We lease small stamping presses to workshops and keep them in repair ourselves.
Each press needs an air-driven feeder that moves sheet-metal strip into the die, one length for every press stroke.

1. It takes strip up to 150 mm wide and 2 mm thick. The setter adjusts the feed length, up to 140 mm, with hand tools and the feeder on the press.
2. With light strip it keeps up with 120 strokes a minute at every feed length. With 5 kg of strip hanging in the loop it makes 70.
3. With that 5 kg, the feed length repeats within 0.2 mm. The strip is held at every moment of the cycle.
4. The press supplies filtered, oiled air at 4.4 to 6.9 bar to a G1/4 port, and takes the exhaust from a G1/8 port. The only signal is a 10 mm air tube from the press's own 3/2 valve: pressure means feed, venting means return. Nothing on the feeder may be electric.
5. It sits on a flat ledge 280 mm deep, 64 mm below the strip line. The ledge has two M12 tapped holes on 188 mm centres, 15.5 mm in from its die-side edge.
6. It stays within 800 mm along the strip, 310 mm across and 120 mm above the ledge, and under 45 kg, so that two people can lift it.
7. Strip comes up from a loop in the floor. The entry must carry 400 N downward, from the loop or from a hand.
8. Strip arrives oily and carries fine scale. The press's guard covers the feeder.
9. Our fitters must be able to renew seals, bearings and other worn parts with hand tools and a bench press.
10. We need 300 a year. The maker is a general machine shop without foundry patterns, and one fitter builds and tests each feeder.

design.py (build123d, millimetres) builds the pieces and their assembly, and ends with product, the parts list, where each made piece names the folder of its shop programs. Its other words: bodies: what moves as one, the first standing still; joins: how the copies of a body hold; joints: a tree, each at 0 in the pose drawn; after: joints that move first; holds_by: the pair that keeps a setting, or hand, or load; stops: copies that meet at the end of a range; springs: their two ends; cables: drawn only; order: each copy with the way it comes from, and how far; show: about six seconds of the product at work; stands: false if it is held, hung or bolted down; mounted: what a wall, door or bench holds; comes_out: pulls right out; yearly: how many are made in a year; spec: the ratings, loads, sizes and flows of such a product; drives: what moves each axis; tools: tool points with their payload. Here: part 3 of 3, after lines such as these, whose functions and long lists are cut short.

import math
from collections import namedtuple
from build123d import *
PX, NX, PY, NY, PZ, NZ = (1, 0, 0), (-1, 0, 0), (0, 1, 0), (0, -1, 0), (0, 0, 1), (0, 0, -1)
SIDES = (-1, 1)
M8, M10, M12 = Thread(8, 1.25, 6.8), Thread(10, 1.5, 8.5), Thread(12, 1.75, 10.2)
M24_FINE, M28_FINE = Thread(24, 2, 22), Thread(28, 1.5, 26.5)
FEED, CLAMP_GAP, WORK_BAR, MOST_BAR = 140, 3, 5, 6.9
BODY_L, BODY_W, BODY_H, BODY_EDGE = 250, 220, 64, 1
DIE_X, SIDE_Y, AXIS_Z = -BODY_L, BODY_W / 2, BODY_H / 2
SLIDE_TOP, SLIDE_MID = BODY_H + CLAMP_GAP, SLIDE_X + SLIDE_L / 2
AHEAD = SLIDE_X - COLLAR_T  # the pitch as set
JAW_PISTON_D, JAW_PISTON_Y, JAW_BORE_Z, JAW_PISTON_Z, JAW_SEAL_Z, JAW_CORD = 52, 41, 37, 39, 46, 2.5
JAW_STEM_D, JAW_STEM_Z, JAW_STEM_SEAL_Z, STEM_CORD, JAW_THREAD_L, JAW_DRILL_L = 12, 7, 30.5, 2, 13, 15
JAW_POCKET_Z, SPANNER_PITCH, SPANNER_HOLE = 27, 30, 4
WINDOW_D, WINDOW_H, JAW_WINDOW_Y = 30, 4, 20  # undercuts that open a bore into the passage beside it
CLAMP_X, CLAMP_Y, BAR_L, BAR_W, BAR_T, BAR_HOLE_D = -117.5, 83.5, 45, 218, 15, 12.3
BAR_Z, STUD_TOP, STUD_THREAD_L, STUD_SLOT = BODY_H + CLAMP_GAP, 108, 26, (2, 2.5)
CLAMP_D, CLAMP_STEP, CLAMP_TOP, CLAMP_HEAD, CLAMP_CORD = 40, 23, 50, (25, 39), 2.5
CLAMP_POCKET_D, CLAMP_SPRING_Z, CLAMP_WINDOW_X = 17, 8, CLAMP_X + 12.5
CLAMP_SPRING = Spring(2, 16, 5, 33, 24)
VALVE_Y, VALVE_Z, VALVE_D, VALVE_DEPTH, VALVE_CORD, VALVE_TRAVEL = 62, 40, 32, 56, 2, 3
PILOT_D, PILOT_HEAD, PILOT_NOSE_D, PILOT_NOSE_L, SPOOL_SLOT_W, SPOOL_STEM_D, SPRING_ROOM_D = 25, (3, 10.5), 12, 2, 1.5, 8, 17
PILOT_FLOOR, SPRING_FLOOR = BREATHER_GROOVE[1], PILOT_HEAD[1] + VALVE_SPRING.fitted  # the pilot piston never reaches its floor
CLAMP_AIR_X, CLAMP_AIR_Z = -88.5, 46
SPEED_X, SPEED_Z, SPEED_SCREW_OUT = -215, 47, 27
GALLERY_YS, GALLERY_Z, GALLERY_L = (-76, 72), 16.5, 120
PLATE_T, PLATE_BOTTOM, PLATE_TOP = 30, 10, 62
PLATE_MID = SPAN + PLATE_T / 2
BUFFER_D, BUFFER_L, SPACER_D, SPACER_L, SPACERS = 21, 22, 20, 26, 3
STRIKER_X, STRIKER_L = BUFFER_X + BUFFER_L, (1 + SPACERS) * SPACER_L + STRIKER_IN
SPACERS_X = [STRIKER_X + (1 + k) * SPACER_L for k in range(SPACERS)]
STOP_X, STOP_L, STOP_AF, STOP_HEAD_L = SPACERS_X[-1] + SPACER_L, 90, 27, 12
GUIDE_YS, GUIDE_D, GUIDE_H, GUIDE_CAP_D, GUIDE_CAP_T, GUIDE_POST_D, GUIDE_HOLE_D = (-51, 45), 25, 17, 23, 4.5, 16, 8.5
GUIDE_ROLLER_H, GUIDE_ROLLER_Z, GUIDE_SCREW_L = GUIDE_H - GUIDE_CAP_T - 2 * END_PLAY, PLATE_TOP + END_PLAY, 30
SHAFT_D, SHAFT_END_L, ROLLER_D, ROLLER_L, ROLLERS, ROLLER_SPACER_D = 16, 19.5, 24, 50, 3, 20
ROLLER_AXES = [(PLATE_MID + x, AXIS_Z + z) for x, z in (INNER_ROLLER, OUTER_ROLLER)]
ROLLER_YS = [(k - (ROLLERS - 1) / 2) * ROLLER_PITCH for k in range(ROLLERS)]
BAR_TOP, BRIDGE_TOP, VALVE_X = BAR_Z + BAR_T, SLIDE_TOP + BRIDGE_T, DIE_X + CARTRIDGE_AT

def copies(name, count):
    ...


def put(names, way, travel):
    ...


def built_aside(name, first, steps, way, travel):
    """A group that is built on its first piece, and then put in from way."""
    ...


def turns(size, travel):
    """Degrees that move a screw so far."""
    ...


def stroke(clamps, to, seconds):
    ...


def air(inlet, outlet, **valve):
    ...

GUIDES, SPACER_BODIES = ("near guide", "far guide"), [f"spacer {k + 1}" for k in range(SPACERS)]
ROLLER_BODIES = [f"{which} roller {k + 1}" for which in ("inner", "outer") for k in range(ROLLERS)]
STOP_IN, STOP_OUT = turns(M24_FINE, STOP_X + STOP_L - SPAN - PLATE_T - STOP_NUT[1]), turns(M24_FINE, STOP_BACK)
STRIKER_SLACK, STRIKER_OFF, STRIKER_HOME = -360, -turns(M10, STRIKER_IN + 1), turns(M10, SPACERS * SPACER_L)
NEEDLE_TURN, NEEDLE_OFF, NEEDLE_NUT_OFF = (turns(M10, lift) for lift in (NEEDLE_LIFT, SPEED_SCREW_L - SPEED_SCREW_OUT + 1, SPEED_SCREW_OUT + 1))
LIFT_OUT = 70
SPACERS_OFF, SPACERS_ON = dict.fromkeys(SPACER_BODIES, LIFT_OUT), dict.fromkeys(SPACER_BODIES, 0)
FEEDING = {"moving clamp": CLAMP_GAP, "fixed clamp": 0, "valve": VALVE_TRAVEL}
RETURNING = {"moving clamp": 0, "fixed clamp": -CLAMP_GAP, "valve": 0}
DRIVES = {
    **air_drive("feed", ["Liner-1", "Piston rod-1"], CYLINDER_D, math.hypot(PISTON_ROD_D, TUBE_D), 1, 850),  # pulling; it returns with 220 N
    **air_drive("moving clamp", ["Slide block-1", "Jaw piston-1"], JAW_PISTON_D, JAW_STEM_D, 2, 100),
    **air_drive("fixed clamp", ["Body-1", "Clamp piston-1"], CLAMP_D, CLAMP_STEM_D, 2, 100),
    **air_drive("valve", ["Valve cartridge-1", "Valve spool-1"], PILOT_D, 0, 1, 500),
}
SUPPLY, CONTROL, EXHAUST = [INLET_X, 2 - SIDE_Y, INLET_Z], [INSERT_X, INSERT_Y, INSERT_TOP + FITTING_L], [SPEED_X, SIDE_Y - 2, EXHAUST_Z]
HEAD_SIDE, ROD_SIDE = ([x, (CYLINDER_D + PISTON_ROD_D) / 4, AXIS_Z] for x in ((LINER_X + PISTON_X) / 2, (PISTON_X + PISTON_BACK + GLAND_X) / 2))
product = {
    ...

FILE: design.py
    "joints": [
        {"name": "feed", "type": "slide", "on": "frame", "moves": "slide", "at": [SLIDE_MID, 0, AXIS_Z], "axis": PX, "range": [-AHEAD, FEED - AHEAD],
         "after": {**SPACERS_OFF, "striker": STRIKER_HOME, "stop screw": STOP_OUT}},
        {"name": "moving clamp", "type": "slide", "on": "slide", "moves": "jaw", "at": [SLIDE_MID, 0, BODY_H], "axis": PZ, "range": [0, CLAMP_GAP]},
        {"name": "fixed clamp", "type": "slide", "on": "frame", "moves": "bar", "at": [CLAMP_X, 0, BAR_Z], "axis": PZ, "range": [-CLAMP_GAP, 0]},
        # The spool is round and free to turn as well
        {"name": "valve", "type": "slide", "on": "frame", "moves": "spool", "at": [VALVE_X, VALVE_Y, VALVE_Z], "axis": PX, "range": [0, VALVE_TRAVEL]},
        {"name": "speed screw", "type": "screw", "on": "frame", "moves": "needle", "at": [SPEED_X, SIDE_Y, SPEED_Z], "axis": PY, "pitch": M10.pitch,
         "range": [-NEEDLE_TURN, NEEDLE_OFF], "comes_out": True, "after": {"speed nut": NEEDLE_TURN}, "holds_by": ["Speed lock nut-1", "Body-1"]},
        {"name": "speed nut", "type": "screw", "on": "needle", "moves": "needle nut", "at": [SPEED_X, SIDE_Y, SPEED_Z], "axis": PY, "pitch": M10.pitch,
         "range": [0, NEEDLE_NUT_OFF], "comes_out": True},
        # With the spacers it sets any pitch from 1 to 140; its range ends at its limit groove, though it can be screwed right out
        {"name": "stop screw", "type": "screw", "on": "frame", "moves": "stop", "at": [PLATE_MID, 0, AXIS_Z], "axis": PX, "pitch": M24_FINE.pitch,
         "range": [-STOP_IN, STOP_OUT], "after": {"stop nut": STOP_IN, "feed": -AHEAD}, "holds_by": ["Stop lock nut-1", "End plate-1"]},
        {"name": "stop nut", "type": "screw", "on": "stop", "moves": "stop nut", "at": [PLATE_MID, 0, AXIS_Z], "axis": PX, "pitch": M24_FINE.pitch, "range": [0, STOP_IN]},
        {"name": "striker", "type": "screw", "on": "stop", "moves": "striker", "at": [STOP_X, 0, AXIS_Z], "axis": PX, "pitch": M10.pitch,
         "range": [STRIKER_OFF, STRIKER_HOME], "comes_out": True, "after": {"feed": -AHEAD, **SPACERS_OFF}},
        # At work the striker clamps the spacers. For a longer pitch it is slackened, a hand lifts spacers off, and it is screwed home on the rest
        *({"name": name, "type": "slide", "on": "stop", "moves": name, "at": [x + SPACER_L / 2, 0, AXIS_Z], "axis": PZ, "range": [0, LIFT_OUT], "comes_out": True,
           "holds_by": "hand", "after": {"feed": -AHEAD, "striker": STRIKER_SLACK}} for name, x in zip(SPACER_BODIES, SPACERS_X)),
        *({"name": name, "type": "slide", "on": "frame", "moves": name, "at": [PLATE_MID, y, PLATE_TOP], "axis": [0, s, 0], "comes_out": True,
           "range": [GUIDE_D - (GUIDE_YS[1] - GUIDE_YS[0]), SIDE_Y + GUIDE_D / 2 - s * y], "after": {name + " screw": 180}, "holds_by": [f"Guide screw-{k}", f"Guide post-{k}"]}
          for k, (name, s, y) in enumerate(zip(GUIDES, SIDES, GUIDE_YS), 1)),
        *({"name": name + " screw", "type": "screw", "on": name, "moves": name + " screw", "at": [PLATE_MID, y, PLATE_TOP], "axis": PZ, "pitch": M8.pitch,
           "range": [0, turns(M8, GUIDE_SCREW_L + 1)], "comes_out": True} for name, y in zip(GUIDES, GUIDE_YS)),
        *({"name": name + " roller", "type": "hinge", "on": name, "moves": name + " roller", "at": [PLATE_MID, y, PLATE_TOP], "axis": PZ} for name, y in zip(GUIDES, GUIDE_YS)),
        *({"name": name, "type": "hinge", "on": "frame", "moves": name, "at": at, "axis": PY}
          for name, at in zip(ROLLER_BODIES, ([x, y, z] for x, z in ROLLER_AXES for y in ROLLER_YS))),
    ],
    "stops": [
        {"joint": "feed", "at": -AHEAD, "between": ["Slide block-1", "Bumper collar-1"]},
        {"joint": "feed", "at": FEED - AHEAD, "between": ["Buffer-1", "Striker-1"]},
        {"joint": "moving clamp", "at": 0, "between": ["Jaw-1", "Slide block-1"]},
        {"joint": "moving clamp", "at": CLAMP_GAP, "between": ["Jaw-1", "Bridge-1"]},
        {"joint": "fixed clamp", "at": 0, "between": ["Clamp piston-1", "Body-1"]},
        {"joint": "fixed clamp", "at": -CLAMP_GAP, "between": ["Clamp bar-1", "Body-1"]},
        {"joint": "valve", "at": 0, "between": ["Poppet seal-1", "Valve cartridge-1"]},
        {"joint": "valve", "at": VALVE_TRAVEL, "between": ["Poppet seal-1", "Body-1"]},
        {"joint": "stop nut", "at": STOP_IN, "between": ["Stop lock nut-1", "Stop screw-1"]},
        {"joint": "striker", "at": STRIKER_HOME, "between": ["Striker-1", "Stop screw-1"]},
        *({"joint": name, "at": 0, "between": [f"Pitch spacer-{k}", "Striker-1"]} for k, name in enumerate(SPACER_BODIES, 1)),
        {"joint": "speed screw", "at": -NEEDLE_TURN, "between": ["Speed screw-1", "Body-1"]},
    ],
    # Against their seals' friction, the jaw's springs give 297 to 424 N (some 90 N), the bar's 214 to 285 N (85 N), and the valve's 29 to 36 N (10 N).
    "springs": [
        *({"copy": f"Clamp spring-{k}", "from": ["frame", [CLAMP_X, s * CLAMP_Y, CLAMP_SPRING_Z]], "to": ["bar", [CLAMP_X, s * CLAMP_Y, CLAMP_SPRING_Z + CLAMP_SPRING.fitted]]}
          for k, s in enumerate(SIDES, 1)),
        *({"copy": f"Jaw spring-{k}", "from": ["slide", [SLIDE_MID, s * JAW_PISTON_Y, JAW_POCKET_Z]], "to": ["jaw", [SLIDE_MID, s * JAW_PISTON_Y, JAW_STEM_Z]]}
          for k, s in enumerate(SIDES, 1)),
        {"copy": "Valve spring-1", "from": ["frame", [VALVE_X + SPRING_FLOOR, VALVE_Y, VALVE_Z]], "to": ["spool", [VALVE_X + PILOT_HEAD[1], VALVE_Y, VALVE_Z]]},
    ],
    "drives": list(DRIVES.values()),
    "tools": [{"on": "Jaw-1", "at": [SLIDE_MID, 0, BODY_H], "payload_kg": 5}],
    # At 5 bar, with light strip and the needle open, it makes 110 full strokes a minute and 125 of 110 mm, on 160 l/min of supply air and 90 of control air;
    # with 5 kg of strip, throttled, it makes 80. The slide pinches: it runs under the press's guard.
    # The clamps change over before the slide starts. Control air rising: the jaw grips at 1.1 bar, the bar lifts at 3.7 and the valve shifts at 4.
    # Falling: the bar grips at 3 bar, the jaw lets go at 0.9 and the valve returns at 0.7.
    # Supply: oiled air at 4.4 to 6.9 bar, at the G1/4 port. It reaches the rod side, the tops of the clamp pistons and the valve.
    # Control: air from the press's 3/2 solenoid valve, at the push-in fitting. It reaches the valve's pilot, the undersides of the
    # clamp pistons and, through the control tube and the piston rod, the jaw pistons. All lines are drillings: no hose, cable or sensor.
    "cables": [],
    # Screws with no lock nut take medium threadlocker, but for the guide screws, the striker and the valve cartridge; the plugs take sealant. Torques in N m:
    # bridge and plate screws 45, stud nuts 40, rod screw 35, set screws 33, bracket screws 25, dome nuts and striker 20, guide screws and cartridge 15,
    # M6 and lock screw 8, fitting 3, poppet 1. Each bracket is set down in its notch, and the jaw is run to and fro, before their screws are tightened.
    # The guide bushes are pressed in to a gauged depth, 13.5 from the slide's end.
    "order": [
        {"put": ["Body-1"]},
        put("Side plug-1", NY, 20),
        put(["Side plug-2", "Side plug-3", "Side plug-4", "Port plug-1"], PY, 20),
        put(copies("Gallery plug", 2), NX, 20),
        put(copies("Bottom plug", 2), NZ, 20),
        put(copies("Blanking screw", 2), PZ, 20),
        *(step for k in (1, 2) for step in (
            *built_aside(f"clamp piston {k}", f"Clamp piston-{k}", [put([f"Clamp piston seal-{k}", f"Clamp stem seal-{k}"], PZ, 90)], NZ, 120),
            put(f"Clamp spring-{k}", NZ, 40),
            *built_aside(f"retainer {k}", f"Retainer-{k}", [put(f"Retainer seal-{k}", NZ, 15)], NZ, 20),
            put(f"Retainer circlip-{k}", NZ, 10))),
        *built_aside("valve", "Valve cartridge-1", [
            put(copies("Cartridge seal", 3), NX, 55),
            put("Valve spring-1", NX, 40),
            *built_aside("spool", "Valve spool-1", [put("Pilot seal-1", NX, 15)], NX, 70),
            *built_aside("poppet", "Poppet-1", [put("Poppet seal-1", PX, 15)], PX, 15)], NX, 85),
        *built_aside("valve cap", "Valve cap-1", [put("Cartridge seal-4", PX, 10)], NX, 20),
        put("Valve circlip-1", NX, 10),
        put("Speed screw-1", PY, 35),
        put("Speed lock nut-1", PY, 35),
        *built_aside("tube head", "Tube head-1", [put(["Barrel seal-1", "Barrel seal-2"], NX, 65), put("Cushion seal-1", PX, 10), put("Control tube-1", PX, 50)], NX, 210),
        put("Barrel circlip-1", NX, 15),
        *built_aside("liner", "Liner-1", [put("Barrel seal-3", NX, 25)], PX, 195),

        *built_aside("piston rod", "Piston rod-1", [
            *built_aside("tube bush", "Tube bush-1", [put("Tube seal-1", NX, 10)], NX, 15),
            put("Piston seal-1", NX, 40),
            put("Piston guide ring-1", PX, 10),
            put("Piston bumper-1", PX, 225)], PX, 185),
        *built_aside("gland", "Gland-1", [put(["Barrel seal-4", "Rod seal-1"], NX, 15), put("Rod wiper-1", PX, 15)], PX, 120),
        put("Barrel circlip-2", PX, 100),
        put("Spigot seal-1", PX, 50),
        *built_aside("insert", "Port insert-1", [put("Insert seal-1", PZ, 10)], PZ, 30),
        put("Insert circlip-1", PZ, 10),
        *built_aside("lock screw", "Lock screw-1", [put("Lock screw seal-1", NY, 30)], NY, 45),
        put(["Fitting-1", "Fitting collet-1"], PZ, 20),
        put(copies("Guide rod", 2), PX, 75),
        put([*copies("Long set screw", 2), *copies("Short set screw", 2)], PZ, 30),
        put(copies("Bumper collar", 2), PX, 300),
        *built_aside("slide", "Slide block-1", [
            put(copies("Guide bush", 2), PX, 65),
            put(["Bush wiper-1", "Bush wiper-2"], NX, 10),
            put(["Bush wiper-3", "Bush wiper-4"], PX, 10),
            *(step for k in (1, 2) for step in built_aside(f"jaw piston {k}", f"Jaw piston-{k}", [put([f"Jaw piston seal-{k}", f"Jaw stem seal-{k}"], NZ, 45)], PZ, 65)),
            put(copies("Jaw spring", 2), NZ, 30),
            put(copies("Seat washer", 2), NZ, 15),
            put(copies("Seat screw", 2), NZ, 25),
            put("Jaw-1", PZ, 20),
            put(copies("Jaw screw", 2), PZ, 30),
            put("Bridge-1", PZ, 10),
            put(copies("Bridge screw", 4), PZ, 35),
            put("Label-1", PZ, 10)], PX, 260),
        *built_aside("rod screw", "Rod screw-1", [put("Spigot seal-2", NX, 30), put("Buffer-1", PX, 15)], PX, 40),
        *built_aside("end plate", "End plate-1", [
            *built_aside("stop", "Stop screw-1", [put("Stop lock nut-1", NX, 70)], PX, 60),
            *built_aside("striker", "Striker-1", [put(f"Pitch spacer-{k}", PZ, 25) for k in range(1, SPACERS + 1)], NX, 25)], PX, 20),
        put(copies("Plate screw", 2), PX, 50),
        put("Slot nut-1", NY, 80),
        put("Slot nut-2", PY, 85),
        put(copies("Guide roller", 2), PZ, 10),
        put(copies("Guide post", 2), PZ, 20),
        put(copies("Guide screw", 2), PZ, 40),
        put("Bracket-2", PY, 15),
        put("Bracket washer-2", PY, 10),
        put("Spring washer-2", PY, 10),
        put("Bracket screw-2", PY, 40),
        put(copies("Roller shaft", 2), NY, 25),
        put(["Shaft washer-2", "Shaft washer-4"], PY, 20),
        put(["Dome nut-2", "Dome nut-4"], PY, 20),
        put(["Roller spacer-2", "Roller spacer-4"], NY, 240),
        *(put([f"Roller-{k}", f"Roller-{k + ROLLERS}"], NY, 210) for k in range(ROLLERS, 0, -1)),
        put(["Roller spacer-1", "Roller spacer-3"], NY, 55),
        put("Bracket-1", NY, 25),
        put("Bracket washer-1", NY, 10),
        put("Spring washer-1", NY, 10),
        put("Bracket screw-1", NY, 40),
        put(["Shaft washer-1", "Shaft washer-3"], NY, 20),
        put(["Dome nut-1", "Dome nut-3"], NY, 20),
        put("Clamp bar-1", PZ, 50),
        put(copies("Spacer washer", 2), PZ, 35),
        put(copies("Stud nut", 2), PZ, 25),
    ],
    "show": [
        *stroke(FEEDING, -AHEAD, 0.3),
        {"move": {"striker": STRIKER_SLACK}, "seconds": 0.2},
        {"move": SPACERS_OFF, "seconds": 0.4},
        {"move": {"striker": STRIKER_HOME}, "seconds": 0.6},
        *[*stroke(RETURNING, SPACERS * SPACER_L, 0.5), *stroke(FEEDING, -AHEAD, 0.5)] * 2,
        {"move": {"striker": STRIKER_SLACK}, "seconds": 0.6},
        {"move": SPACERS_ON, "seconds": 0.4},
        {"move": {"striker": 0}, "seconds": 0.2},
        *stroke(RETURNING, 0, 0.3),
    ],
    "stands": False,
    "mounted": ["Body-1"],
    "spec": {
        "grams": 37000,
        "mates": [["Body-1", "G1/4"], ["Body-1", "G1/8"], ["Port insert-1", "G1/4"]],
        "loads": [{"in": name, "bar": MOST_BAR} for name in ("Body-1", "Liner-1", "Slide block-1", "Port insert-1")] + [
            {"on": "Striker-1", "newtons": 5000, "way": PX, "at": [STRIKER_X, 0, AXIS_Z]},  # the slide's blow at the highest pressure
            {"on": "Roller-5", "newtons": 400, "way": NZ, "at": [ROLLER_AXES[1][0], 0, ROLLER_AXES[1][1]]},  # the strip's loop, or a hand
        ],
        "work": [
            {"drive": joint, "by": "fluid", "out": joint, "travel": travel, "newtons": newtons, "rated": DRIVES[joint]["rated"]}
            for joint, travel, newtons in (("feed", FEED, 400), ("moving clamp", CLAMP_GAP, 1500), ("fixed clamp", CLAMP_GAP, 690))],
        "flows": [
            air(SUPPLY, ROD_SIDE),
            air(SUPPLY, HEAD_SIDE, open={"valve": 0}, shut={"valve": VALVE_TRAVEL}),
            air(HEAD_SIDE, EXHAUST, open={"valve": VALVE_TRAVEL}, shut={"valve": 0}),
            *(air(SUPPLY, [CLAMP_X - CLAMP_D / 2 + 4, s * CLAMP_Y, CLAMP_AIR_Z]) for s in SIDES),
            *(air(CONTROL, [CLAMP_X - CLAMP_D / 2 + 4, s * CLAMP_Y, GALLERY_Z]) for s in SIDES),
            *(air(CONTROL, [SLIDE_MID, s * JAW_WINDOW_Y, JAW_BORE_Z + 1]) for s in SIDES),
        ],
    },
}
